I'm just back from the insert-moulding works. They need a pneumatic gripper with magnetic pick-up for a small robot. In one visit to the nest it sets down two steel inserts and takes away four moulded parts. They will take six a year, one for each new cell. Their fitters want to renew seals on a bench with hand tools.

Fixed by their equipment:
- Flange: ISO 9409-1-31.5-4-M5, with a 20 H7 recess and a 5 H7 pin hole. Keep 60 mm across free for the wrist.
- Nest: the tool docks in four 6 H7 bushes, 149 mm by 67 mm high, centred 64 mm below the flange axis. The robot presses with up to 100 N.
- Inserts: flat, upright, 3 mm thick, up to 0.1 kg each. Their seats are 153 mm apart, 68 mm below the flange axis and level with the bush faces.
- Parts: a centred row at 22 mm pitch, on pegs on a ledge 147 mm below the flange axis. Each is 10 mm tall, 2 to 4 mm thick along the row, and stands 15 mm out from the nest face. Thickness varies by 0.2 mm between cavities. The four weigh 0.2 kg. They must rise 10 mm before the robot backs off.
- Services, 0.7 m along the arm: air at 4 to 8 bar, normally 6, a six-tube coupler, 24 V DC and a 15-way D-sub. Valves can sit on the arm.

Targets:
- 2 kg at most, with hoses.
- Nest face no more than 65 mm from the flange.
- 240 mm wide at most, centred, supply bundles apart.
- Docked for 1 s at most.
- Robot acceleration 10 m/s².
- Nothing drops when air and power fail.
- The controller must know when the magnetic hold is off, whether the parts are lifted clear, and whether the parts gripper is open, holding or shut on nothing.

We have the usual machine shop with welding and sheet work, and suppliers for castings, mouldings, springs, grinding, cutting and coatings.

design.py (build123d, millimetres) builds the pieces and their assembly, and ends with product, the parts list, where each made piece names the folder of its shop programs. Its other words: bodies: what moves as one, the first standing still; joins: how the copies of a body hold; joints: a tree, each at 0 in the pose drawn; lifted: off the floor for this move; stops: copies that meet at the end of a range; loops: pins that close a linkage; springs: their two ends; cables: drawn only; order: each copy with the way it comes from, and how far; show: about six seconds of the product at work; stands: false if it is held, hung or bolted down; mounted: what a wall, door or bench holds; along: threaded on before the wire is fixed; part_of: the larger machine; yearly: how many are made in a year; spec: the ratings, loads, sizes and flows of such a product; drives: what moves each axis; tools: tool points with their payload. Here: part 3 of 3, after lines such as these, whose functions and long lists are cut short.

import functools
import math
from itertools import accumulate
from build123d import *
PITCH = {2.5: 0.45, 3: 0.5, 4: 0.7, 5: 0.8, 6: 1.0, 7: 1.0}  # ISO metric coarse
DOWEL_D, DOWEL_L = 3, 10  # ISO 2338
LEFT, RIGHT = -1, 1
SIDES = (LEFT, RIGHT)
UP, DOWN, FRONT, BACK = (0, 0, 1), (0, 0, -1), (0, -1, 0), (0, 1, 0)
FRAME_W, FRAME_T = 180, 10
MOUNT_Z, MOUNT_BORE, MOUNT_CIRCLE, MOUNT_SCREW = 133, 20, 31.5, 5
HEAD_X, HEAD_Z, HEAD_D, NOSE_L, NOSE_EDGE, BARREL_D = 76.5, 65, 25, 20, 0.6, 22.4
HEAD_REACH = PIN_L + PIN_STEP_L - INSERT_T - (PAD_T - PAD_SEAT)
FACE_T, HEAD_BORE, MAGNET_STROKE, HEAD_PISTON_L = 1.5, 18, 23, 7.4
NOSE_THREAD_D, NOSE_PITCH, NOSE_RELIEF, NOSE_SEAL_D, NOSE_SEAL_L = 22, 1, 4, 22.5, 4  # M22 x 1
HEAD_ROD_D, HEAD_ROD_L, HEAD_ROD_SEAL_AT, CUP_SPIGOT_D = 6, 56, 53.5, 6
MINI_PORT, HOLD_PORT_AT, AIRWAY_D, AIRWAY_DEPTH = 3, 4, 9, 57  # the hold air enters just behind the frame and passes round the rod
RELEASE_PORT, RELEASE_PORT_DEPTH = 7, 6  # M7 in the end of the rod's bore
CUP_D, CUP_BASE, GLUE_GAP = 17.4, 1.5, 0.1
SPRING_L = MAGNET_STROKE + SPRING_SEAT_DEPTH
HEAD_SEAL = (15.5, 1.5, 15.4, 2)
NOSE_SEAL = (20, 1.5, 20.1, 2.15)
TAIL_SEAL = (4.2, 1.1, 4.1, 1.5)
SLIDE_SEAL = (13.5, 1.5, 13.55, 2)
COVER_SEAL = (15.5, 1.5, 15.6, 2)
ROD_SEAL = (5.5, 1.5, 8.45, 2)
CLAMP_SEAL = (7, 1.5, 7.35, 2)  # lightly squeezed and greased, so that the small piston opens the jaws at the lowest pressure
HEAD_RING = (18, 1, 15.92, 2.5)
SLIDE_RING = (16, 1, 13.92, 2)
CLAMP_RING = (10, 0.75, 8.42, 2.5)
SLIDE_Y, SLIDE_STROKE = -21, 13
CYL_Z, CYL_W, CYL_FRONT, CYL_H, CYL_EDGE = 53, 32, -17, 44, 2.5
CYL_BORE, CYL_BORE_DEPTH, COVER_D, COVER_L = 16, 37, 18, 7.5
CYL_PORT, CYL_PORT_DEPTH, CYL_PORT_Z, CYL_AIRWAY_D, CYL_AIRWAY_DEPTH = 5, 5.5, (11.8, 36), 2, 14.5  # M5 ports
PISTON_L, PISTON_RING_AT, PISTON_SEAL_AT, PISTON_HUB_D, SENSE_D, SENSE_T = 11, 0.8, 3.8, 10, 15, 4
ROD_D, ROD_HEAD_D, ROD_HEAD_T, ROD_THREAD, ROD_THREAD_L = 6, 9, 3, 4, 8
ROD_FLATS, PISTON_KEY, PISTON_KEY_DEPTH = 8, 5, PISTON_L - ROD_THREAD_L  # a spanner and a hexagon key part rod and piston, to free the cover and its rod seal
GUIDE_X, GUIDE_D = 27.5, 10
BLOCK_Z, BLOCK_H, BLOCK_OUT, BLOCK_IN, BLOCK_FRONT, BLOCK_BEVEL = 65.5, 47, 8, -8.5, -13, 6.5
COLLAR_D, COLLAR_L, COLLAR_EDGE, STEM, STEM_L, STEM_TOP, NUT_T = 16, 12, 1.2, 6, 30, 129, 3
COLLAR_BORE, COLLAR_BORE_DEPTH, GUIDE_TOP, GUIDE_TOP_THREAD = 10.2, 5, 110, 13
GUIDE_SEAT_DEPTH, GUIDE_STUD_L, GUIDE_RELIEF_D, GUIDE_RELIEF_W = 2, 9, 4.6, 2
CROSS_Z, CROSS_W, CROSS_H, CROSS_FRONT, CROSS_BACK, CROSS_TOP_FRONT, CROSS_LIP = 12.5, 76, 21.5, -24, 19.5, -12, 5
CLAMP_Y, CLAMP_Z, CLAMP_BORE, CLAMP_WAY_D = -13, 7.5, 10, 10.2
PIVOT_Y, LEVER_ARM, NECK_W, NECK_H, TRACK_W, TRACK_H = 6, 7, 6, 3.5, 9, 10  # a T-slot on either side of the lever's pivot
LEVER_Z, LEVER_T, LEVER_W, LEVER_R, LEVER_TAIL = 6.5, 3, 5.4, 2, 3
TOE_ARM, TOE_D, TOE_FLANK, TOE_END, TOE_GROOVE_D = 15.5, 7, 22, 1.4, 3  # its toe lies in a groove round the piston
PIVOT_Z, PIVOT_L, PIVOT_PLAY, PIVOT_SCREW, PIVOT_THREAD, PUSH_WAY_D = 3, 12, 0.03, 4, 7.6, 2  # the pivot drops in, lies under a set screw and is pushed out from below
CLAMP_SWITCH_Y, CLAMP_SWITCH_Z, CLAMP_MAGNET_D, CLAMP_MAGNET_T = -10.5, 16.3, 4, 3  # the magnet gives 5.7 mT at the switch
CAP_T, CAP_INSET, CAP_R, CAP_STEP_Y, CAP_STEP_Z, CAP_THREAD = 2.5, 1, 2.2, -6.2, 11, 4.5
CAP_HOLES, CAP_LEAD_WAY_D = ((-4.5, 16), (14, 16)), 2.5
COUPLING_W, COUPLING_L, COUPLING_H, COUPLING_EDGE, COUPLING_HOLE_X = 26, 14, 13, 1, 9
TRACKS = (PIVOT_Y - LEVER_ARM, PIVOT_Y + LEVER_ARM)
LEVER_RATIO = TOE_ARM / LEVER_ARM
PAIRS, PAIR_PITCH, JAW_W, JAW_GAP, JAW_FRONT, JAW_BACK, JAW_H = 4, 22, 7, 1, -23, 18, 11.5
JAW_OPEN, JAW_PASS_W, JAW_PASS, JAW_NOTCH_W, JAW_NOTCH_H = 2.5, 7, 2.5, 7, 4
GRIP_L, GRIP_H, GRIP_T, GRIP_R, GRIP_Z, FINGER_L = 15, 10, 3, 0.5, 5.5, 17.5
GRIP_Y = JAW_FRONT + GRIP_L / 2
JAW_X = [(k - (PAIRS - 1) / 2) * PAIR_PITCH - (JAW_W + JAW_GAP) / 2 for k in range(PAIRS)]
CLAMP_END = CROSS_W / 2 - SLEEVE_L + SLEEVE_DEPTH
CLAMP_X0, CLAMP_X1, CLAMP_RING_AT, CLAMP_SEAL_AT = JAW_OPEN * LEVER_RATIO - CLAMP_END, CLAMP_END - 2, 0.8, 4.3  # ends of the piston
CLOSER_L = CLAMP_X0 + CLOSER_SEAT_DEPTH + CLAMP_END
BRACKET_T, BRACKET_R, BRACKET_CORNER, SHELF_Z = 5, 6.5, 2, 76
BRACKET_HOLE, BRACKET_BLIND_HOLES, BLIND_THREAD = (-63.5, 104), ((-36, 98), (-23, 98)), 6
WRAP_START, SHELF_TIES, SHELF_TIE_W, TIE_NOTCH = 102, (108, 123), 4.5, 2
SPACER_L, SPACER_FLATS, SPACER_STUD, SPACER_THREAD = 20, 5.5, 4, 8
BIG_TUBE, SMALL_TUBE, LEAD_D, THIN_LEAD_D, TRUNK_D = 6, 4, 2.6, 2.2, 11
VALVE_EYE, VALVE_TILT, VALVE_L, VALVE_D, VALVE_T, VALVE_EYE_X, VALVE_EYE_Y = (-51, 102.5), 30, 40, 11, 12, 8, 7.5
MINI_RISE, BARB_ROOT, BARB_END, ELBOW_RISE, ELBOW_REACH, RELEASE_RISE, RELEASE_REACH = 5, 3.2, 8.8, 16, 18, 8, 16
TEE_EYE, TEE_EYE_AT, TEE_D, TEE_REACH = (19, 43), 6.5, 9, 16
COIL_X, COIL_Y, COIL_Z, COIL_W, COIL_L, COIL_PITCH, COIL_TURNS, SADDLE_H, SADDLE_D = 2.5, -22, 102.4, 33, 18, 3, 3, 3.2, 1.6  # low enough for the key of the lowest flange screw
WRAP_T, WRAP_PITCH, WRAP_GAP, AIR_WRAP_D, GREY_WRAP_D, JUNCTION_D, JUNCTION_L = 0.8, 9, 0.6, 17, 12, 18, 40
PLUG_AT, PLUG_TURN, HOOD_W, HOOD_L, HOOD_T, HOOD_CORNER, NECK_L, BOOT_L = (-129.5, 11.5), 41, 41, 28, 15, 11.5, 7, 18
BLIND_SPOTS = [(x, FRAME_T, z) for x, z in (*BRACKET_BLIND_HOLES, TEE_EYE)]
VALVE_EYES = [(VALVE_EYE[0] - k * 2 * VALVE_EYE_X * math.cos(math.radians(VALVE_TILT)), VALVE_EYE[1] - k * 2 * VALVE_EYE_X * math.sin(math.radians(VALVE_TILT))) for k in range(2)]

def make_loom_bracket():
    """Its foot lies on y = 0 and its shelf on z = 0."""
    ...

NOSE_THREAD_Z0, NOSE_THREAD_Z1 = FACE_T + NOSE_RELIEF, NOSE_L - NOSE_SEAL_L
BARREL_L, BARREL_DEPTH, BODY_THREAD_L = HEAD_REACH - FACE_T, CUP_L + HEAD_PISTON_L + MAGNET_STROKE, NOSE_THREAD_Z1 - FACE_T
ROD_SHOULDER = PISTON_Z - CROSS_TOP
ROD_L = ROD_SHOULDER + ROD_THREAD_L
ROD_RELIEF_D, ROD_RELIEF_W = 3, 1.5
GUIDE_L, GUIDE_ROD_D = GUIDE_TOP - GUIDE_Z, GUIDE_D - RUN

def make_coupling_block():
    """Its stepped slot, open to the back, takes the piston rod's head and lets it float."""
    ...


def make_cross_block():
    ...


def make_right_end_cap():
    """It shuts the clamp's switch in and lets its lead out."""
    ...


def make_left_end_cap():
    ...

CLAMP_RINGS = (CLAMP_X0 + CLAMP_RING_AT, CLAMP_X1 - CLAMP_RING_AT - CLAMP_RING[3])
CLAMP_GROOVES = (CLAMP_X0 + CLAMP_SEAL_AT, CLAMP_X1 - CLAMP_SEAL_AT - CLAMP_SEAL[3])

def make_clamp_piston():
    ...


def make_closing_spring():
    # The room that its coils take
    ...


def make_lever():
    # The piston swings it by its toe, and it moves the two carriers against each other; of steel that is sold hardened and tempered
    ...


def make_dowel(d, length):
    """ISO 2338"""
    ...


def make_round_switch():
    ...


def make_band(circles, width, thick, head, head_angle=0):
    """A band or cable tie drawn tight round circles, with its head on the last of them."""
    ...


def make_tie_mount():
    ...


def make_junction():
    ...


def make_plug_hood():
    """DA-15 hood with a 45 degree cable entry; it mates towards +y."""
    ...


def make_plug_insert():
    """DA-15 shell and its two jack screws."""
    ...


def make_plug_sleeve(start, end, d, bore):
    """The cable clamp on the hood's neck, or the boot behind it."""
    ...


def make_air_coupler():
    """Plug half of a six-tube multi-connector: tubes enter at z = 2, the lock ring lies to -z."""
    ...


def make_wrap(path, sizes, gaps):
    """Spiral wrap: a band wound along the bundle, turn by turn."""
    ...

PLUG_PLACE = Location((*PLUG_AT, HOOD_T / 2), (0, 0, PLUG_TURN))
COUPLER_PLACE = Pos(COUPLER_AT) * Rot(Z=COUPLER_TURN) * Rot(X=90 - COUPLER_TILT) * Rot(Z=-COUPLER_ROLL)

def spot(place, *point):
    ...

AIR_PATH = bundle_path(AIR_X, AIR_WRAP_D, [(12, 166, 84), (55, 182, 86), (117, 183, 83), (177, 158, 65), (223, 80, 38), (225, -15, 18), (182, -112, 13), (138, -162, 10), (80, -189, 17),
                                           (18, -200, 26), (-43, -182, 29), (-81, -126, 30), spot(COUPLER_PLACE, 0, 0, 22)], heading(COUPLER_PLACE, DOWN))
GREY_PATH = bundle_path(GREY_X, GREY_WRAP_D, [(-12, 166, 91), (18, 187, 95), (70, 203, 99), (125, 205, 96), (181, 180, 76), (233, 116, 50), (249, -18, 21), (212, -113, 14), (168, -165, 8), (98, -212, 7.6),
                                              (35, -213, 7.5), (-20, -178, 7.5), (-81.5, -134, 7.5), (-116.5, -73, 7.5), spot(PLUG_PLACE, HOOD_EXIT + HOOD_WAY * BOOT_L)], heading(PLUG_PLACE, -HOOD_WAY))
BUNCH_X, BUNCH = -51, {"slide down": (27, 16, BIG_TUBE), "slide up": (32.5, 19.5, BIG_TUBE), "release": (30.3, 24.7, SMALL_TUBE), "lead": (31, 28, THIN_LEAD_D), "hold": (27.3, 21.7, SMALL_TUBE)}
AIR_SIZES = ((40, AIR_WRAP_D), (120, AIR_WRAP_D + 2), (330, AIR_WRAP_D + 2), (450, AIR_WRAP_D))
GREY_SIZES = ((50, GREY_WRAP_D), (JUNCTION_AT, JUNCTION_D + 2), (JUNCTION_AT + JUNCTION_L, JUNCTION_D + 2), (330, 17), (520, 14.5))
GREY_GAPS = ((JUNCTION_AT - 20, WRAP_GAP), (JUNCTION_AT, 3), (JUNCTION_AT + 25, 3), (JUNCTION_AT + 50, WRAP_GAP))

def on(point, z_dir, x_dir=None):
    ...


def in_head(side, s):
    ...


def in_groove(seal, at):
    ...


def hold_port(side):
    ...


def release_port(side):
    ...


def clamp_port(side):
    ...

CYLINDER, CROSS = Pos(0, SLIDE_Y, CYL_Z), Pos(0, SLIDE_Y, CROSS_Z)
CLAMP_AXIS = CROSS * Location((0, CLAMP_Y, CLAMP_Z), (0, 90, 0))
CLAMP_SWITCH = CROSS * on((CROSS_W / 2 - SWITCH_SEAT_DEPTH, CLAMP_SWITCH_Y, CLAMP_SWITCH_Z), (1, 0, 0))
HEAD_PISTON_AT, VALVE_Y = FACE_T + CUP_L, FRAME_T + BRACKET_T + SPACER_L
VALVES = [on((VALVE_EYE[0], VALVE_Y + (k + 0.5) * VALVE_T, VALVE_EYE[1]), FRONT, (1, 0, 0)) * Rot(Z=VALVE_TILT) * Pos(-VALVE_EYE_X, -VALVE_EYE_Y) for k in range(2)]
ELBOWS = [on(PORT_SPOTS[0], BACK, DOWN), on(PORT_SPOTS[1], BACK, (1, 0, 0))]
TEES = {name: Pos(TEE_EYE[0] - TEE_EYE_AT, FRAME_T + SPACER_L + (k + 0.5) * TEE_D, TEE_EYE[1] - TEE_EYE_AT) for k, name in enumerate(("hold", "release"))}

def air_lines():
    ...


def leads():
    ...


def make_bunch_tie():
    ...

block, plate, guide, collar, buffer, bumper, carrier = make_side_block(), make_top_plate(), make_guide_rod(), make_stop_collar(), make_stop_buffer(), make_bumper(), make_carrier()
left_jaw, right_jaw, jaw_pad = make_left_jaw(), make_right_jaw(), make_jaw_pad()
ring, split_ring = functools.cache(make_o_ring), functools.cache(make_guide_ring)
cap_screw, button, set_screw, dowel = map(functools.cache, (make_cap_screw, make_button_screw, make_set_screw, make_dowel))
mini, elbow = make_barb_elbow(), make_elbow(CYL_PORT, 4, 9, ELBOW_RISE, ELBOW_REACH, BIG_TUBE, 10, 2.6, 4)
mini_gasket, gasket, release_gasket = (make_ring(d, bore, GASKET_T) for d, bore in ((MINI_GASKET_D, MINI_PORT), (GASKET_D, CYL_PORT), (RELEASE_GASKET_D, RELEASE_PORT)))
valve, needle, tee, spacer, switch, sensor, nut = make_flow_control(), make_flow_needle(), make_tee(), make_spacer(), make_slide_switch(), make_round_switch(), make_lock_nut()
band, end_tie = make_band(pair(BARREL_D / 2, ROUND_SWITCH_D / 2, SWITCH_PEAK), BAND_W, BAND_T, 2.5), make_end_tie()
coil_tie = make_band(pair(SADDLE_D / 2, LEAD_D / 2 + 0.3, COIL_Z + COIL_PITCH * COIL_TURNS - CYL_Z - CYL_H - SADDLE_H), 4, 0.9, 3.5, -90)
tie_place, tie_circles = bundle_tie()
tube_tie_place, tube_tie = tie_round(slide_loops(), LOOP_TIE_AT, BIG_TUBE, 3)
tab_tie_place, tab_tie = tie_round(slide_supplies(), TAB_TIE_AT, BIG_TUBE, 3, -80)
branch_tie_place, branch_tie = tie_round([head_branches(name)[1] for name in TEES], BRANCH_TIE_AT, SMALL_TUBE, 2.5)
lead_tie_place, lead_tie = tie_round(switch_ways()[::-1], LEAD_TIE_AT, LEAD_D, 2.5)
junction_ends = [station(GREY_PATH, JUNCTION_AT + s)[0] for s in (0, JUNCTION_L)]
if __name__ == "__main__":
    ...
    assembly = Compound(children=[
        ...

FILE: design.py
        CROSS * Pos(Z=CROSS_H) * make_coupling_block(),  # Coupling block-1
        *[CROSS * Pos(s * COUPLING_HOLE_X, 0, CROSS_H + COUPLING_H) * cap_screw(3, 20) for s in SIDES],  # Coupling screw
        CROSS * make_cross_block(),  # Cross block-1
        CROSS * Pos(-CROSS_W / 2) * make_left_end_cap(),  # Left end cap-1
        CROSS * Pos(CROSS_W / 2) * make_right_end_cap(),  # Right end cap-1
        *[CROSS * on((s * (CROSS_W / 2 + CAP_T), y, z), (s, 0, 0)) * button(3, 6) for s in SIDES for y, z in CAP_HOLES],  # Cap screw
        *[clamp_port(s) * mini for s in SIDES],  # Clamp elbow
        *[clamp_port(s) * mini_gasket for s in SIDES],  # Clamp gasket
        CLAMP_AXIS * make_clamp_piston(),  # Clamp piston-1
        *[CLAMP_AXIS * in_groove(CLAMP_SEAL, at) * ring(CLAMP_SEAL) for at in CLAMP_GROOVES],  # Clamp seal
        *[CLAMP_AXIS * Pos(Z=at) * split_ring(CLAMP_RING) for at in CLAMP_RINGS],  # Clamp guide ring
        CLAMP_AXIS * Pos(Z=-CLAMP_END) * make_closing_spring(),  # Closing spring-1
        CLAMP_AXIS * Pos(Z=CLAMP_X1 - CLAMP_MAGNET_T - GLUE_GAP) * make_dowel(CLAMP_MAGNET_D, CLAMP_MAGNET_T),  # Clamp magnet-1
        CLAMP_SWITCH * make_round_switch(),  # Clamp switch-1
        *[CROSS * Location((0, y, 0), (0, 0, turn)) * carrier for y, turn in zip(TRACKS, (0, 180))],  # Carrier
        CROSS * Pos(0, PIVOT_Y, LEVER_Z) * make_lever(),  # Lever-1
        CROSS * Pos(0, PIVOT_Y, PIVOT_Z) * dowel(DOWEL_D, PIVOT_L),  # Pivot pin-1
        CROSS * Pos(0, PIVOT_Y, PIVOT_Z + PIVOT_L + PIVOT_SCREW) * set_screw(PIVOT_SCREW, PIVOT_SCREW),  # Pivot screw-1
        *[Pos(x, SLIDE_Y) * left_jaw for x in JAW_X],  # Left jaw
        *[Pos(-x, SLIDE_Y) * right_jaw for x in reversed(JAW_X)],  # Right jaw
        *[on((s * (x + JAW_W / 2 - GRIP_T), SLIDE_Y + GRIP_Y, GRIP_Z), (s, 0, 0), BACK) * jaw_pad for s in (1, -1) for x in JAW_X[::s]],  # Jaw pad
        *[on((s * x, SLIDE_Y + y, JAW_NOTCH_H), DOWN) * cap_screw(3, 12) for s, y in zip((1, -1), TRACKS) for x in JAW_X],  # Jaw screw
        Pos(0, FRAME_T, SHELF_Z) * make_loom_bracket(),  # Loom bracket-1
        *[on((x, FRAME_T + BRACKET_T, z), BACK) * cap_screw(3, 10) for x, z in (BRACKET_HOLE, *BRACKET_BLIND_HOLES)],  # Bracket screw
        *[on(p, BACK) * spacer for p in (*((x, FRAME_T + BRACKET_T, z) for x, z in VALVE_EYES), BLIND_SPOTS[-1])],  # Spacer
        *[place * valve for place in VALVES],  # Flow control
        *[place * needle for place in VALVES],  # Flow needle
        *[on((x, VALVE_Y + 2 * VALVE_T, z), BACK) * cap_screw(3, 30) for x, z in VALVE_EYES],  # Valve screw
        *[place * tee for place in TEES.values()],  # Tee
        on((TEE_EYE[0], FRAME_T + SPACER_L + 2 * TEE_D, TEE_EYE[1]), BACK) * cap_screw(3, 22),  # Tee screw-1
        Pos(COIL_X, COIL_Y, CYL_Z + CYL_H) * make_tie_mount(),  # Tie mount-1
        *[on((0, y, SHELF_Z), FRONT, (1, 0, 0)) * end_tie for y in SHELF_TIES],  # End tie
        on((COIL_X, COIL_Y, CYL_Z + CYL_H + SADDLE_H), (-1, 0, 0), UP) * coil_tie,  # Coil tie-1
        tube_tie_place * tube_tie,  # Tube tie-1
        on((BUNCH_X, 0, 0), (1, 0, 0), BACK) * make_bunch_tie(),  # Bunch tie-1
        branch_tie_place * branch_tie,  # Branch tie-1
        tab_tie_place * tab_tie,  # Tab tie-1
        lead_tie_place * lead_tie,  # Lead tie-1
        tie_place * make_band(tie_circles, 3.5, 1, 4),  # Bundle tie-1
        Location() * make_wrap(AIR_PATH, AIR_SIZES, ((0, WRAP_GAP), (1, WRAP_GAP))),  # Air wrap-1
        Location() * make_wrap(GREY_PATH, GREY_SIZES, GREY_GAPS),  # Cable wrap-1
        on(junction_ends[0], junction_ends[1] - junction_ends[0]) * make_junction(),  # Junction-1
        PLUG_PLACE * make_plug_hood(),  # Plug hood-1
        PLUG_PLACE * make_plug_insert(),  # Plug insert-1
        PLUG_PLACE * make_plug_sleeve(0.5, NECK_L - 1.5, HOOD_T - 1.5, HOOD_T - 3),  # Plug clamp-1
        PLUG_PLACE * make_plug_sleeve(NECK_L, BOOT_L, HOOD_T - 1, TRUNK_D),  # Plug boot-1
        COUPLER_PLACE * make_air_coupler(),  # Air coupler-1
    ])


# ---------------------------------------------------------------- product

def made(name, material, finish, **more):
    return {name: {"folder": name.lower().replace(" ", "_"), "material": material, "finish": finish, **more}}


def bought(name, what, finish=None, material=None, grams=None, **more):
    given = {"finish": finish, "material": material, "grams": grams}
    return {name: {"bought": what, **{key: value for key, value in given.items() if value}, **more}}


def seal(name, sizes):
    return bought(name, f"ORING {sizes[0]}x{sizes[1]}", "black rubber", "rubber NBR")


def guide_ring(name, sizes):
    return bought(name, f"split PTFE guide ring for a {sizes[0]} mm bore, {sizes[3]} x {sizes[1]}", "#6b5a3c plastic", "PTFE", 0.2, flexible=True)


def thread(male, d, z0, z1, pitch=None, x=0):
    return {"male": male, "d": d, "pitch": pitch or PITCH[d], "from": [x, 0, z0], "to": [x, 0, z1]}


def copies(name, *numbers):
    return [f"{name}-{n}" for n in numbers]


def put(names, way, travel):
    return {"put": [names] if isinstance(names, str) else names, "from": list(way), "travel": travel}


def in_place(how, *names):
    return {"put": list(names), "in_place": how}


def first(name):
    return {"put": [name]}


def head_steps(n):
    piston = [first(f"Head piston-{n}"), put(f"Tail seal-{n}", BACK, 10), put(f"Head piston seal-{n}", FRONT, 15), put(f"Head guide ring-{n}", FRONT, 10),
              put(f"Magnet cup-{n}", FRONT, 15), put(f"Holding magnet-{n}", FRONT, 15)]
    return {"group": f"head {n}", "steps": [
        first(f"Head body-{n}"), {"group": f"head switch {n}", "steps": [first(f"Switch band-{n}"), put(f"Head switch-{n}", FRONT, 25)]}, put(f"@head switch {n}", FRONT, 45),
        put(f"Nose seal-{n}", FRONT, 25), put(f"Head spring-{n}", FRONT, 55), {"group": f"head piston {n}", "steps": piston},
        put(f"@head piston {n}", FRONT, 70), put(f"Head nose-{n}", FRONT, 25), put(f"Friction ring-{n}", FRONT, 10)]}


def paired(name, base, other, other_way, other_travel, way, travel):
    """Two pieces that are put together first and go in as one."""
    return [{"group": name, "steps": [first(base), put(other, other_way, other_travel)]}, put(f"@{name}", way, travel)]


def fitting(unit, n, way, travel):
    """An elbow goes in with its gasket on its thread."""
    return paired(f"{unit} fitting {n}", f"{unit} elbow-{n}", f"{unit} gasket-{n}", [-v for v in way], 6, way, travel)


def block_steps(n):
    return {"group": f"side block {n}", "steps": [
        first(f"Side block-{n}"), put(f"Guide bush-{2 * n - 1}", UP, 20), put(f"Guide bush-{2 * n}", DOWN, 20), put(f"Top plate-{n}", UP, 10), put(copies("Plate screw", 2 * n - 1, 2 * n), UP, 12)]}


ALU, STEEL, BRASS = "aluminium 6061-T6", "free-cutting steel 11SMnPb30", "brass C360"
ANODISED, BLACK_ANODISED, BLACKENED, NYLON = "#a9a992 anodised aluminium", "#262624 anodised aluminium", "blackened steel", "#d9ddd8 plastic"
TO_LEFT, TO_RIGHT = (-1, 0, 0), (1, 0, 0)
PLUG_NAME, VALVE_NAME = "D-sub plug DA-15 with 45 degree hood", "in-line flow control valve for 6 mm tube, 10 bar"
MINI_NAME = "pneumatic barbed banjo elbow M3 with hexagon socket, for 4 x 2.5 mm air hose"
LEVER_AT = [0, SLIDE_Y + PIVOT_Y, CROSS_Z + LEVER_Z + LEVER_T / 2]
JAW_RANGE = [-JAW_GAP / 2, JAW_OPEN]
LEVER_SWING = [round(math.degrees(math.asin(x / LEVER_ARM)), 2) for x in JAW_RANGE]
BAR, PEAK_BAR, SPRING_NEWTONS, CLOSER_NEWTONS, EFFICIENCY = 6, 8, 9.5, 17, 0.8


def thrust(bore, rod_d, spring=0, ratio=1):
    """Newtons on the weaker stroke, less the seals' friction, at the usual and the highest pressure."""
    area = EFFICIENCY * math.pi / 4 * (bore ** 2 - rod_d ** 2)
    return {"rated": round(ratio * (area * BAR / 10 - spring)), "peak": round(ratio * (area * PEAK_BAR / 10 - spring))}


def flow(elbow, reach, rise, chamber, pose):
    """Air from an elbow's socket to the room behind a piston."""
    return {"of": "air", "bar": BAR, "in": [round(v, 2) for v in spot(elbow, reach - 1, 0, rise)], "out": [round(v, 2) for v in chamber], "open": pose, "bore": 1.2}


product = {
    "name": "Pneumatic magnetic gripper",
    "yearly": 6,
    "pieces": {
        **made("Frame", ALU, ANODISED),
        **made("Centring ring", "stainless steel 303", "stainless steel"),
        **made("Loom bracket", "aluminium 5052-H32", BLACK_ANODISED),
        **made("Locating pin", "stainless steel 420", "stainless steel"),
        **made("Head nose", ALU, "polished aluminium", threads=[thread(False, NOSE_THREAD_D, NOSE_THREAD_Z0, NOSE_THREAD_Z1, NOSE_PITCH)]),
        **made("Friction ring", "rubber NBR", "black rubber"),
        **made("Head body", ALU, "#8e9384 anodised aluminium", threads=[thread(True, NOSE_THREAD_D, 0, BODY_THREAD_L, NOSE_PITCH)]),
        **made("Head piston", BRASS, "brass"),
        **made("Magnet cup", STEEL, "zinc steel"),
        **made("Head spring", "spring steel", "steel"),
        **made("Cylinder body", ALU, ANODISED),
        **made("Rod cover", BRASS, "brass"),
        **made("Slide piston", BRASS, "brass", threads=[thread(False, ROD_THREAD, 0, PISTON_L - PISTON_KEY_DEPTH)]),
        **made("Piston rod", "stainless steel 303", "stainless steel", threads=[thread(True, ROD_THREAD, ROD_SHOULDER + ROD_RELIEF_W, ROD_L)]),
        **made("Bumper", "rubber NBR", "black rubber"),
        **made("Side block", ALU, ANODISED),
        **made("Top plate", "mild steel S235", BLACKENED),
        **made("Guide rod", "hardened shaft steel", "steel", threads=[thread(True, STEM, -GUIDE_STUD_L, -GUIDE_RELIEF_W), thread(False, STEM, GUIDE_L - GUIDE_TOP_THREAD, GUIDE_L)]),
        **made("Stop collar", STEEL, BLACKENED, threads=[thread(False, STEM, COLLAR_BORE_DEPTH, COLLAR_L)]),
        **made("Stop buffer", "rubber NBR", "black rubber"),
        **made("Coupling block", "steel C45", BLACKENED),
        **made("Cross block", ALU, ANODISED, threads=[thread(False, STEM, TRACK_H, CROSS_H - GUIDE_SEAT_DEPTH, x=s * GUIDE_X) for s in SIDES]),
        **made("Left end cap", ALU, BLACK_ANODISED),
        **made("Right end cap", ALU, BLACK_ANODISED),
        **made("Clamp piston", BRASS, "brass"),
        **made("Closing spring", "spring steel", "steel"),
        **made("Carrier", "steel C45", BLACKENED),
        **made("Lever", "alloy steel 42CrMo4", BLACKENED),
        **made("Left jaw", ALU, BLACK_ANODISED),
        **made("Jaw pad", "foam", "black foam"),
        **made("Right jaw", ALU, BLACK_ANODISED),
        **bought("Pin screw", "ISO7380 M5x16"), **bought("Rear screw", "ISO4762 M4x16"), **bought("Ear screw", "ISO4762 M3x12", "stainless steel"),
        **bought("Jaw screw", "ISO4762 M3x12"), **bought("Coupling screw", "ISO4762 M3x20", BLACKENED), **bought("Valve screw", "ISO4762 M3x30"),
        **bought("Cap screw", "ISO7380 M3x6"), **bought("Plate screw", "ISO7380 M2.5x6", BLACKENED), **bought("Switch screw", "ISO7380 M2.5x5", "stainless steel"),
        **bought("Head set screw", "ISO4026 M5x6", BLACKENED), **bought("Stem", "ISO4026 M6x30", BLACKENED), **bought("Lock nut", "ISO4035 M6"),

        **bought("Dowel", "ISO2338 3x10"), **bought("Mount dowel", "ISO2338 5x10"), **bought("Pivot pin", "ISO2338 3x12"), **bought("Pivot screw", "ISO4026 M4x4"),
        **bought("Bracket screw", "ISO4762 M3x10"), **bought("Tee screw", "ISO4762 M3x22"),
        **bought("Spacer", "hexagon spacer M3 x 20, male and female, 4 mm stud", "nickel", BRASS, 4, threads=[thread(True, 3, 0, -SPACER_STUD), thread(False, 3, SPACER_L - SPACER_THREAD, SPACER_L)]),
        **guide_ring("Head guide ring", HEAD_RING), **guide_ring("Slide guide ring", SLIDE_RING), **guide_ring("Clamp guide ring", CLAMP_RING),
        **seal("Nose seal", NOSE_SEAL), **seal("Head piston seal", HEAD_SEAL), **seal("Tail seal", TAIL_SEAL), **seal("Cover seal", COVER_SEAL),
        **seal("Rod seal", ROD_SEAL), **seal("Slide piston seal", SLIDE_SEAL), **seal("Clamp seal", CLAMP_SEAL),
        **bought("Circlip", "circlip DIN 472 - 19 x 1", BLACKENED, "spring steel", 0.8, flexible=True),
        **bought("Holding magnet", "neodymium ring magnet N52 15 x 4 x 4", "nickel", "neodymium", 4.9),
        **bought("Sensing magnet", "neodymium ring magnet N52 15 x 10 x 4", "nickel", "neodymium", 2.9),
        **bought("Clamp magnet", "neodymium disc magnet N52 4 x 3", "nickel", "neodymium", 0.3),
        **bought("Guide bush", "sintered bronze bush 10 x 12 x 15", "bronze", "sintered bronze", 3.5),
        **bought("Head elbow", MINI_NAME, "nickel", BRASS, 1.5, threads=[thread(True, MINI_PORT, 0, -3)]),
        **bought("Clamp elbow", MINI_NAME, "nickel", BRASS, 1.5, threads=[thread(True, MINI_PORT, 0, -3)]),
        **bought("Release elbow", "push-in banjo elbow M7 with hexagon socket, for 4 mm tube", "nickel", BRASS, 7, threads=[thread(True, RELEASE_PORT, 0, -4.5)]),
        **bought("Slide elbow", "extended push-in banjo elbow M5 with hexagon socket, for 6 mm tube", "nickel", BRASS, 9, threads=[thread(True, CYL_PORT, 0, -4)]),
        **bought("Head gasket", "sealing washer M3", NYLON, "PA6", 0.01), **bought("Clamp gasket", "sealing washer M3", NYLON, "PA6", 0.01),
        **bought("Slide gasket", "sealing washer M5", NYLON, "PA6", 0.02), **bought("Release gasket", "sealing washer M7", NYLON, "PA6", 0.02),
        **bought("Tee", "push-in tee for 4 mm tube, with mounting eye", "black plastic", "PBT-GF30", 3),
        **bought("Flow control", VALVE_NAME, "#26322a plastic", "PBT-GF30", 12, threads=[{"male": False, "d": 4, "pitch": 0.5, "from": [0, 9, 0], "to": [0, 4, 0]}]),
        **bought("Flow needle", VALVE_NAME, "brass", BRASS, 5, threads=[{"male": True, "d": 4, "pitch": 0.5, "from": [0, 9, 0], "to": [0, 5, 0]}]),
        **bought("Slide switch", "magnetic cylinder switch PNP 24 V 10 mA, 2.8 mT, with lead", "#242426 plastic", "PBT-GF30", 3),
        # The heads' switches are of low sensitivity, so that the stray field of a magnet at the face leaves them off
        **bought("Head switch", "round magnetic cylinder switch PNP 24 V 10 mA, low sensitivity, 8 mT, with lead", "#242426 plastic", "PBT-GF30", 1),
        **bought("Clamp switch", "round magnetic switch with two teachable points, PNP 24 V 15 mA, with lead", "#242426 plastic", "PBT-GF30", 1),
        **bought("Switch band", "switch band clip for a 22 mm barrel", "stainless steel", "stainless spring steel 301", 0.6, flexible=True),
        **bought("Grommet", "rubber grommet for a 5 mm hole in a 10 mm wall", "black rubber", "rubber NBR", 0.3),
        **bought("Tie mount", "self-adhesive cable tie mount 9 x 9", NYLON, "PA6", 0.3),
        **bought("Coil tie", "cable tie 4 x 100", NYLON, "PA6", 0.3, flexible=True),
        **bought("Tube tie", "cable tie 3 x 100", NYLON, "PA6", 0.2, flexible=True),
        **bought("Bunch tie", "cable tie 3 x 100", NYLON, "PA6", 0.2, flexible=True),
        **bought("Branch tie", "cable tie 2.5 x 100", NYLON, "PA6", 0.2, flexible=True),
        **bought("End tie", "cable tie 4.5 x 160", NYLON, "PA6", 0.8, flexible=True),
        **bought("Tab tie", "cable tie 3 x 100", NYLON, "PA6", 0.2, flexible=True),
        **bought("Lead tie", "cable tie 2.5 x 100", NYLON, "PA6", 0.2, flexible=True),
        **bought("Bundle tie", "cable tie 3.5 x 150", NYLON, "PA6", 0.5, flexible=True),
        **bought("Air wrap", "spiral wrap 15 mm, translucent polyethylene", "clear", "LDPE", 34, flexible=True),
        **bought("Cable wrap", "spiral wrap 12 mm, translucent polyethylene", "clear", "LDPE", 34, flexible=True),
        **bought("Junction", "in-line splitter for five sensor leads, 24 V", "nickel", BRASS, 24),
        **bought("Plug hood", PLUG_NAME, "#8f9283 plastic", "ABS", 14),
        **bought("Plug insert", PLUG_NAME, "nickel", "steel DC01", 5),
        **bought("Plug clamp", PLUG_NAME, "nickel", "steel DC01", 1.4),
        **bought("Plug boot", PLUG_NAME, "black rubber", "rubber NBR", 1),
        **bought("Air coupler", "six-tube air multi-connector, plug half, 10 bar", "black plastic", "PBT-GF30", 45),
    },
    "bodies": {
        "frame": ["Frame-1"],
        **{name: [f"{piece}-{n}" for piece in ("Head piston", "Magnet cup", "Holding magnet", "Head piston seal", "Head guide ring", "Tail seal")] for n, name in ((1, "left magnet"), (2, "right magnet"))},
        "carriage": ["Cross block-1", "Slide piston-1", "Slide piston seal-1", "Slide guide ring-1", "Sensing magnet-1", "Bumper-2", "Piston rod-1", "Coupling block-1",
                     "Left end cap-1", "Right end cap-1", "Pivot pin-1", "Pivot screw-1", "Clamp switch-1", "Closing spring-1", *copies("Cap screw", 1, 2, 3, 4),
                     *(c for piece in ("Guide rod", "Stem", "Stop collar", "Stop buffer", "Lock nut", "Coupling screw", "Clamp elbow", "Clamp gasket") for c in copies(piece, 1, 2))],
        "left jaws": ["Carrier-1", *(c for piece in ("Left jaw", "Jaw pad", "Jaw screw") for c in copies(piece, 1, 2, 3, 4))],
        "lever": ["Lever-1"],
        "clamp piston": ["Clamp piston-1", "Clamp magnet-1", *copies("Clamp seal", 1, 2), *copies("Clamp guide ring", 1, 2)],
        "right jaws": ["Carrier-2", *copies("Right jaw", 1, 2, 3, 4), *(c for piece in ("Jaw pad", "Jaw screw") for c in copies(piece, 5, 6, 7, 8))],
    },
    "joins": [
        *([copy, "Frame-1", "press"] for copy in (*copies("Dowel", 1, 2, 3, 4), "Mount dowel-1", "Centring ring-1")),
        *([f"{a}-{n}", f"{b}-{n}", how] for n in (1, 2) for a, b, how in (
            ("Friction ring", "Head nose", "glue"), ("Magnet cup", "Head piston", "glue"), ("Holding magnet", "Magnet cup", "glue"),
            ("Switch band", "Head body", "clamp"), ("Switch band", "Head switch", "clamp"), ("Stop buffer", "Stop collar", "glue"))),
        *([f"Guide bush-{n}", f"Side block-{(n + 1) // 2}", "press"] for n in (1, 2, 3, 4)),
        *([f"Jaw pad-{n + k}", f"{jaw}-{n}", "glue"] for jaw, k in (("Left jaw", 0), ("Right jaw", PAIRS)) for n in (1, 2, 3, 4)),
        ["Clamp magnet-1", "Clamp piston-1", "glue"], ["Sensing magnet-1", "Slide piston-1", "glue"], ["Bumper-1", "Rod cover-1", "glue"], ["Bumper-2", "Slide piston-1", "glue"],
        # Strong threadlocker fixes the stems, whose sockets then drive the guide rods; all other screws take a removable grade, which also seals the slide piston's thread.
        *([f"Stem-{n}", f"Guide rod-{n}", "glue"] for n in (1, 2)),
        ["Tie mount-1", "Cylinder body-1", "glue"], ["Coil tie-1", "Tie mount-1", "tie"],
        *([tie, tied, "tie"] for tie in copies("End tie", 1, 2) for tied in ("Loom bracket-1", "Air wrap-1", "Cable wrap-1")),
        ["Bundle tie-1", "Cable wrap-1", "tie"], ["Bundle tie-1", "Air wrap-1", "tie"],
    ],
    "joints": [
        *({"name": name, "type": "slide", "on": "frame", "moves": name, "at": [s * HEAD_X, 0, HEAD_Z], "axis": list(BACK), "range": [0, MAGNET_STROKE]}
          for s, name in zip(SIDES, ("left magnet", "right magnet"))),
        {"name": "slide", "type": "slide", "on": "frame", "moves": "carriage", "at": [0, SLIDE_Y, BLOCK_Z], "axis": list(DOWN), "range": [0, SLIDE_STROKE], "lifted": True},
        {"name": "jaws", "type": "slide", "on": "carriage", "moves": "left jaws", "at": [0, SLIDE_Y + TRACKS[0], CROSS_Z + CLAMP_Z], "axis": list(TO_LEFT), "range": JAW_RANGE},
        {"name": "lever", "type": "hinge", "on": "carriage", "moves": "lever", "at": LEVER_AT, "axis": list(DOWN), "range": LEVER_SWING},
        {"name": "clamp piston", "type": "slide", "on": "carriage", "moves": "clamp piston", "at": list(CLAMP_AXIS.position), "axis": list(TO_LEFT), "range": [round(x * LEVER_RATIO, 3) for x in JAW_RANGE]},
        {"name": "right jaws", "type": "slide", "on": "carriage", "moves": "right jaws", "at": [0, SLIDE_Y + TRACKS[1], CROSS_Z + CLAMP_Z], "axis": list(TO_RIGHT), "range": JAW_RANGE},
    ],
    "loops": [{"type": "slot", "between": [name, "lever"], "at": [0, SLIDE_Y + y, LEVER_AT[2]], "axis": list(UP), "along": list(BACK)}
              for name, y in zip(("left jaws", "right jaws", "clamp piston"), (*TRACKS, PIVOT_Y - TOE_ARM))],
    "stops": [
        *({"joint": name, "at": at, "between": [f"{moving}-{n}", f"{fixed}-{n}"]} for n, name in ((1, "left magnet"), (2, "right magnet"))
          for at, moving, fixed in ((0, "Magnet cup", "Head nose"), (MAGNET_STROKE, "Head piston", "Head body"))),
        {"joint": "slide", "at": 0, "between": ["Bumper-2", "Cylinder body-1"]},
        {"joint": "slide", "at": SLIDE_STROKE, "between": ["Stop buffer-1", "Top plate-1"]},
        {"joint": "jaws", "at": -JAW_GAP / 2, "between": ["Left jaw-1", "Right jaw-1"]},
        {"joint": "jaws", "at": JAW_OPEN, "between": ["Clamp piston-1", "Left end cap-1"]},
    ],
    "springs": [
        *({"copy": f"Head spring-{n}", "from": ["frame", list(in_head(s, HEAD_PISTON_AT + HEAD_PISTON_L + SPRING_L).position)], "to": [name, list(in_head(s, HEAD_PISTON_AT + HEAD_PISTON_L).position)]}
          for n, s, name in ((1, LEFT, "left magnet"), (2, RIGHT, "right magnet"))),
        {"copy": "Closing spring-1", "from": ["carriage", list(spot(CLAMP_AXIS, 0, 0, -CLAMP_END))], "to": ["clamp piston", list(spot(CLAMP_AXIS, 0, 0, CLOSER_L - CLAMP_END))]},
    ],
    # The flow controls set the slide's speed; throttles at the robot's valves set that of the heads and the clamp.
    "drives": [
        *({"joint": name, "by": [f"Head body-{n}", f"Head piston-{n}"], **thrust(HEAD_BORE, HEAD_ROD_D, SPRING_NEWTONS), "speed": 150} for n, name in ((1, "left magnet"), (2, "right magnet"))),
        {"joint": "slide", "by": ["Cylinder body-1", "Slide piston-1"], **thrust(CYL_BORE, ROD_D), "speed": 300},
        {"joint": "jaws", "by": ["Left end cap-1", "Clamp piston-1"], **thrust(CLAMP_BORE, 0, CLOSER_NEWTONS, LEVER_RATIO), "speed": 50},
    ],
    # The clamp's load is that of its four parts together.
    "tools": [*({"on": f"Head nose-{n}", "at": [s * HEAD_X, -HEAD_REACH, HEAD_Z], "payload_kg": 0.1} for n, s in zip((1, 2), SIDES)),
              {"on": "Left jaw-2", "at": [-PAIR_PITCH / 2, SLIDE_Y + GRIP_Y, GRIP_Z], "payload_kg": 0.2}],
    # Air, 4 to 8 bar, from three bistable 5/2 valves on the robot, through the coupler:
    #   heads: "hold" and "release" (4 mm) -> a tee each -> both heads; air shifts the magnets both ways, and the springs keep them forward without it
    #   slide: "slide down" and "slide up" (6 mm) -> a flow control each, which throttles the exhaust -> the cylinder's two ports
    #   clamp: "clamp shut" and "clamp open" (4 mm) -> the left and right end caps; without air the closing spring pushes the jaws shut, but may not hold the parts
    # 24 V DC, 0.06 A, from the robot's fused I/O through the D-sub plug (1: 24 V, 2: 0 V, 3 to 8: signals) -> trunk cable -> junction
    #   -> one three-core lead to each PNP switch: slide up, slide down, left magnet back, right magnet back
    #   -> one four-core lead to the clamp's switch: jaws open, jaws on their parts; neither signal means shut and empty.
    # The stop button belongs to the cell; it dumps the air ahead of the valves. The heads then keep their inserts, but jaws and slide may not hold the parts.
    "cables": air_lines() + leads(),
    "order": [
        first("Frame-1"), put(copies("Dowel", 1, 2, 3, 4), FRONT, 15), put("Centring ring-1", BACK, 10), put("Mount dowel-1", BACK, 15), put("Grommet-1", BACK, 15),
        {"group": "cylinder", "steps": [
            first("Cylinder body-1"),
            {"group": "cover", "steps": [first("Rod cover-1"), put("Rod seal-1", DOWN, 10), put("Cover seal-1", UP, 10), put("Bumper-1", UP, 10)]},
            {"group": "piston", "steps": [first("Slide piston-1"), put("Slide piston seal-1", DOWN, 10), put("Slide guide ring-1", DOWN, 10), put("Sensing magnet-1", UP, 10), put("Bumper-2", UP, 10)]},
            {"group": "moving set", "steps": [first("Piston rod-1"), put("@cover", UP, 40), put("@piston", UP, 15)]},
            put("@moving set", DOWN, 45), put("Circlip-1", DOWN, 30),
            put("Slide switch-1", FRONT, 10), put("Switch screw-1", FRONT, 10), put("Tie mount-1", UP, 10)]},
        put("@cylinder", FRONT, 15), put(copies("Rear screw", 1, 2, 3, 4), BACK, 25),
        {"group": "carriage", "steps": [
            first("Cross block-1"), put("Carrier-1", TO_LEFT, 80), put("Carrier-2", TO_RIGHT, 80),
            {"group": "clamp piston", "steps": [first("Clamp piston-1"), put("Clamp magnet-1", TO_RIGHT, 10), put("Clamp seal-1", TO_LEFT, 10), put("Clamp guide ring-1", TO_LEFT, 10)]},
            put("@clamp piston", TO_LEFT, 80), put("Clamp seal-2", TO_RIGHT, 15), put("Clamp guide ring-2", TO_RIGHT, 15),
            put("Lever-1", BACK, 35), put("Pivot pin-1", UP, 25), put("Pivot screw-1", UP, 15),
            put("Clamp switch-1", TO_RIGHT, 20), put("Right end cap-1", TO_RIGHT, 20), put(copies("Cap screw", 3, 4), TO_RIGHT, 10), *fitting("Clamp", 2, TO_RIGHT, 10),
            put("Closing spring-1", TO_LEFT, 40), put("Left end cap-1", TO_LEFT, 20), put(copies("Cap screw", 1, 2), TO_LEFT, 10), *fitting("Clamp", 1, TO_LEFT, 10),
            *(step for jaw, k, way in (("Left jaw", 0, TO_RIGHT), ("Right jaw", PAIRS, TO_LEFT)) for n in (1, 2, 3, 4)
              for step in paired(f"padded jaw {n + k}", f"{jaw}-{n}", f"Jaw pad-{n + k}", way, 5, DOWN, 10)),
            put(copies("Jaw screw", *range(1, 9)), DOWN, 20),
            put("Coupling block-1", UP, 10), put(copies("Coupling screw", 1, 2), UP, 25),
            *(step for n in (1, 2) for step in paired(f"guide {n}", f"Guide rod-{n}", f"Stem-{n}", UP, 15, UP, 15)),
            block_steps(1), block_steps(2), put("@side block 1", UP, 95), put("@side block 2", UP, 95),
            *(step for n in (1, 2) for step in paired(f"collar {n}", f"Stop collar-{n}", f"Stop buffer-{n}", DOWN, 5, UP, 30)), put(copies("Lock nut", 1, 2), UP, 15)]},
        put("@carriage", FRONT, 60), put(copies("Ear screw", 1, 2, 3, 4), FRONT, 45), put(copies("Rear screw", 5, 6), BACK, 25),
        put("Slide switch-2", FRONT, 15), put("Switch screw-2", TO_RIGHT, 10),
        put(copies("Locating pin", 1, 2, 3, 4), FRONT, 15), put(copies("Pin screw", 1, 2, 3, 4), BACK, 25),
        head_steps(1), head_steps(2), put("@head 1", FRONT, 60), put("@head 2", FRONT, 60), put("Head set screw-1", TO_LEFT, 10), put("Head set screw-2", TO_RIGHT, 10),
        *fitting("Head", 1, TO_LEFT, 10), *fitting("Head", 2, TO_RIGHT, 10), *(step for n in (1, 2) for unit in ("Release", "Slide") for step in fitting(unit, n, BACK, 20)),
        put("Loom bracket-1", BACK, 15), put(copies("Bracket screw", 1, 2, 3), BACK, 15), put(copies("Spacer", 1, 2, 3), BACK, 10),
        put(["Flow control-1", "Flow needle-1"], BACK, 15), put(["Flow control-2", "Flow needle-2"], BACK, 15), put(copies("Valve screw", 1, 2), BACK, 35),
        put("Tee-1", BACK, 15), put("Tee-2", BACK, 15), put("Tee screw-1", BACK, 30), put("Junction-1", UP, 20), put(["Plug hood-1", "Plug insert-1", "Plug clamp-1", "Plug boot-1"], UP, 30), put("Air coupler-1", TO_LEFT, 30),
        in_place("wound", "Air wrap-1"), in_place("wound", "Cable wrap-1"), in_place("tied", "Coil tie-1", "Tube tie-1", "Bunch tie-1", "Branch tie-1", "Tab tie-1", "Lead tie-1", "End tie-1", "End tie-2", "Bundle tie-1"),
    ],
    "show": [
        {"move": {"left magnet": MAGNET_STROKE, "right magnet": MAGNET_STROKE, "jaws": JAW_OPEN}, "seconds": 0.8},
        {"move": {"left magnet": 0, "right magnet": 0}, "seconds": 0.6},
        {"move": {"slide": SLIDE_STROKE}, "seconds": 1},
        {"move": {"jaws": -JAW_GAP / 2}, "seconds": 0.6},
        {"move": {"slide": 0}, "seconds": 1},
        {"move": {"left magnet": MAGNET_STROKE, "right magnet": MAGNET_STROKE}, "seconds": 0.7},
        {"move": {"jaws": JAW_OPEN}, "seconds": 0.6},
        {"move": {"left magnet": 0, "right magnet": 0, "jaws": 0}, "seconds": 0.7},
    ],
    "stands": False, "mounted": ["Frame-1"], "part_of": "industrial robot",
    "spec": {
        "grams": 1650,
        "volts": 24,
        "mates": [["Frame-1", f"PCD {MOUNT_CIRCLE}"]],
        "loads": [{"in": copy, "bar": PEAK_BAR} for copy in ("Cylinder body-1", "Head body-1", "Head body-2", "Head nose-1", "Head nose-2", "Left end cap-1", "Right end cap-1")],
        "flows": [
            flow(ELBOWS[0], ELBOW_REACH, ELBOW_RISE, spot(CYLINDER, 0, 5.5, CYL_PORT_Z[0] + 5), {"slide": 0}),
            flow(ELBOWS[1], ELBOW_REACH, ELBOW_RISE, spot(CYLINDER, 0, 5.5, CYL_PORT_Z[1] - 5), {"slide": SLIDE_STROKE}),
            flow(clamp_port(LEFT), BARB_END, MINI_RISE, spot(CLAMP_AXIS, 0, 0, 1 - CLAMP_END), {"jaws": -JAW_GAP / 2}),
            flow(clamp_port(RIGHT), BARB_END, MINI_RISE, spot(CLAMP_AXIS, 0, 0, CLAMP_END - 1), {"jaws": JAW_OPEN}),
            *(flow(port(s), reach, rise, spot(in_head(s, 22), 0, 7.5, 0), {name: at}) for s, name in zip(SIDES, ("left magnet", "right magnet"))
              for port, reach, rise, at in ((hold_port, BARB_END, MINI_RISE, 0), (release_port, RELEASE_REACH, RELEASE_RISE, MAGNET_STROKE))),
        ],
    },
}
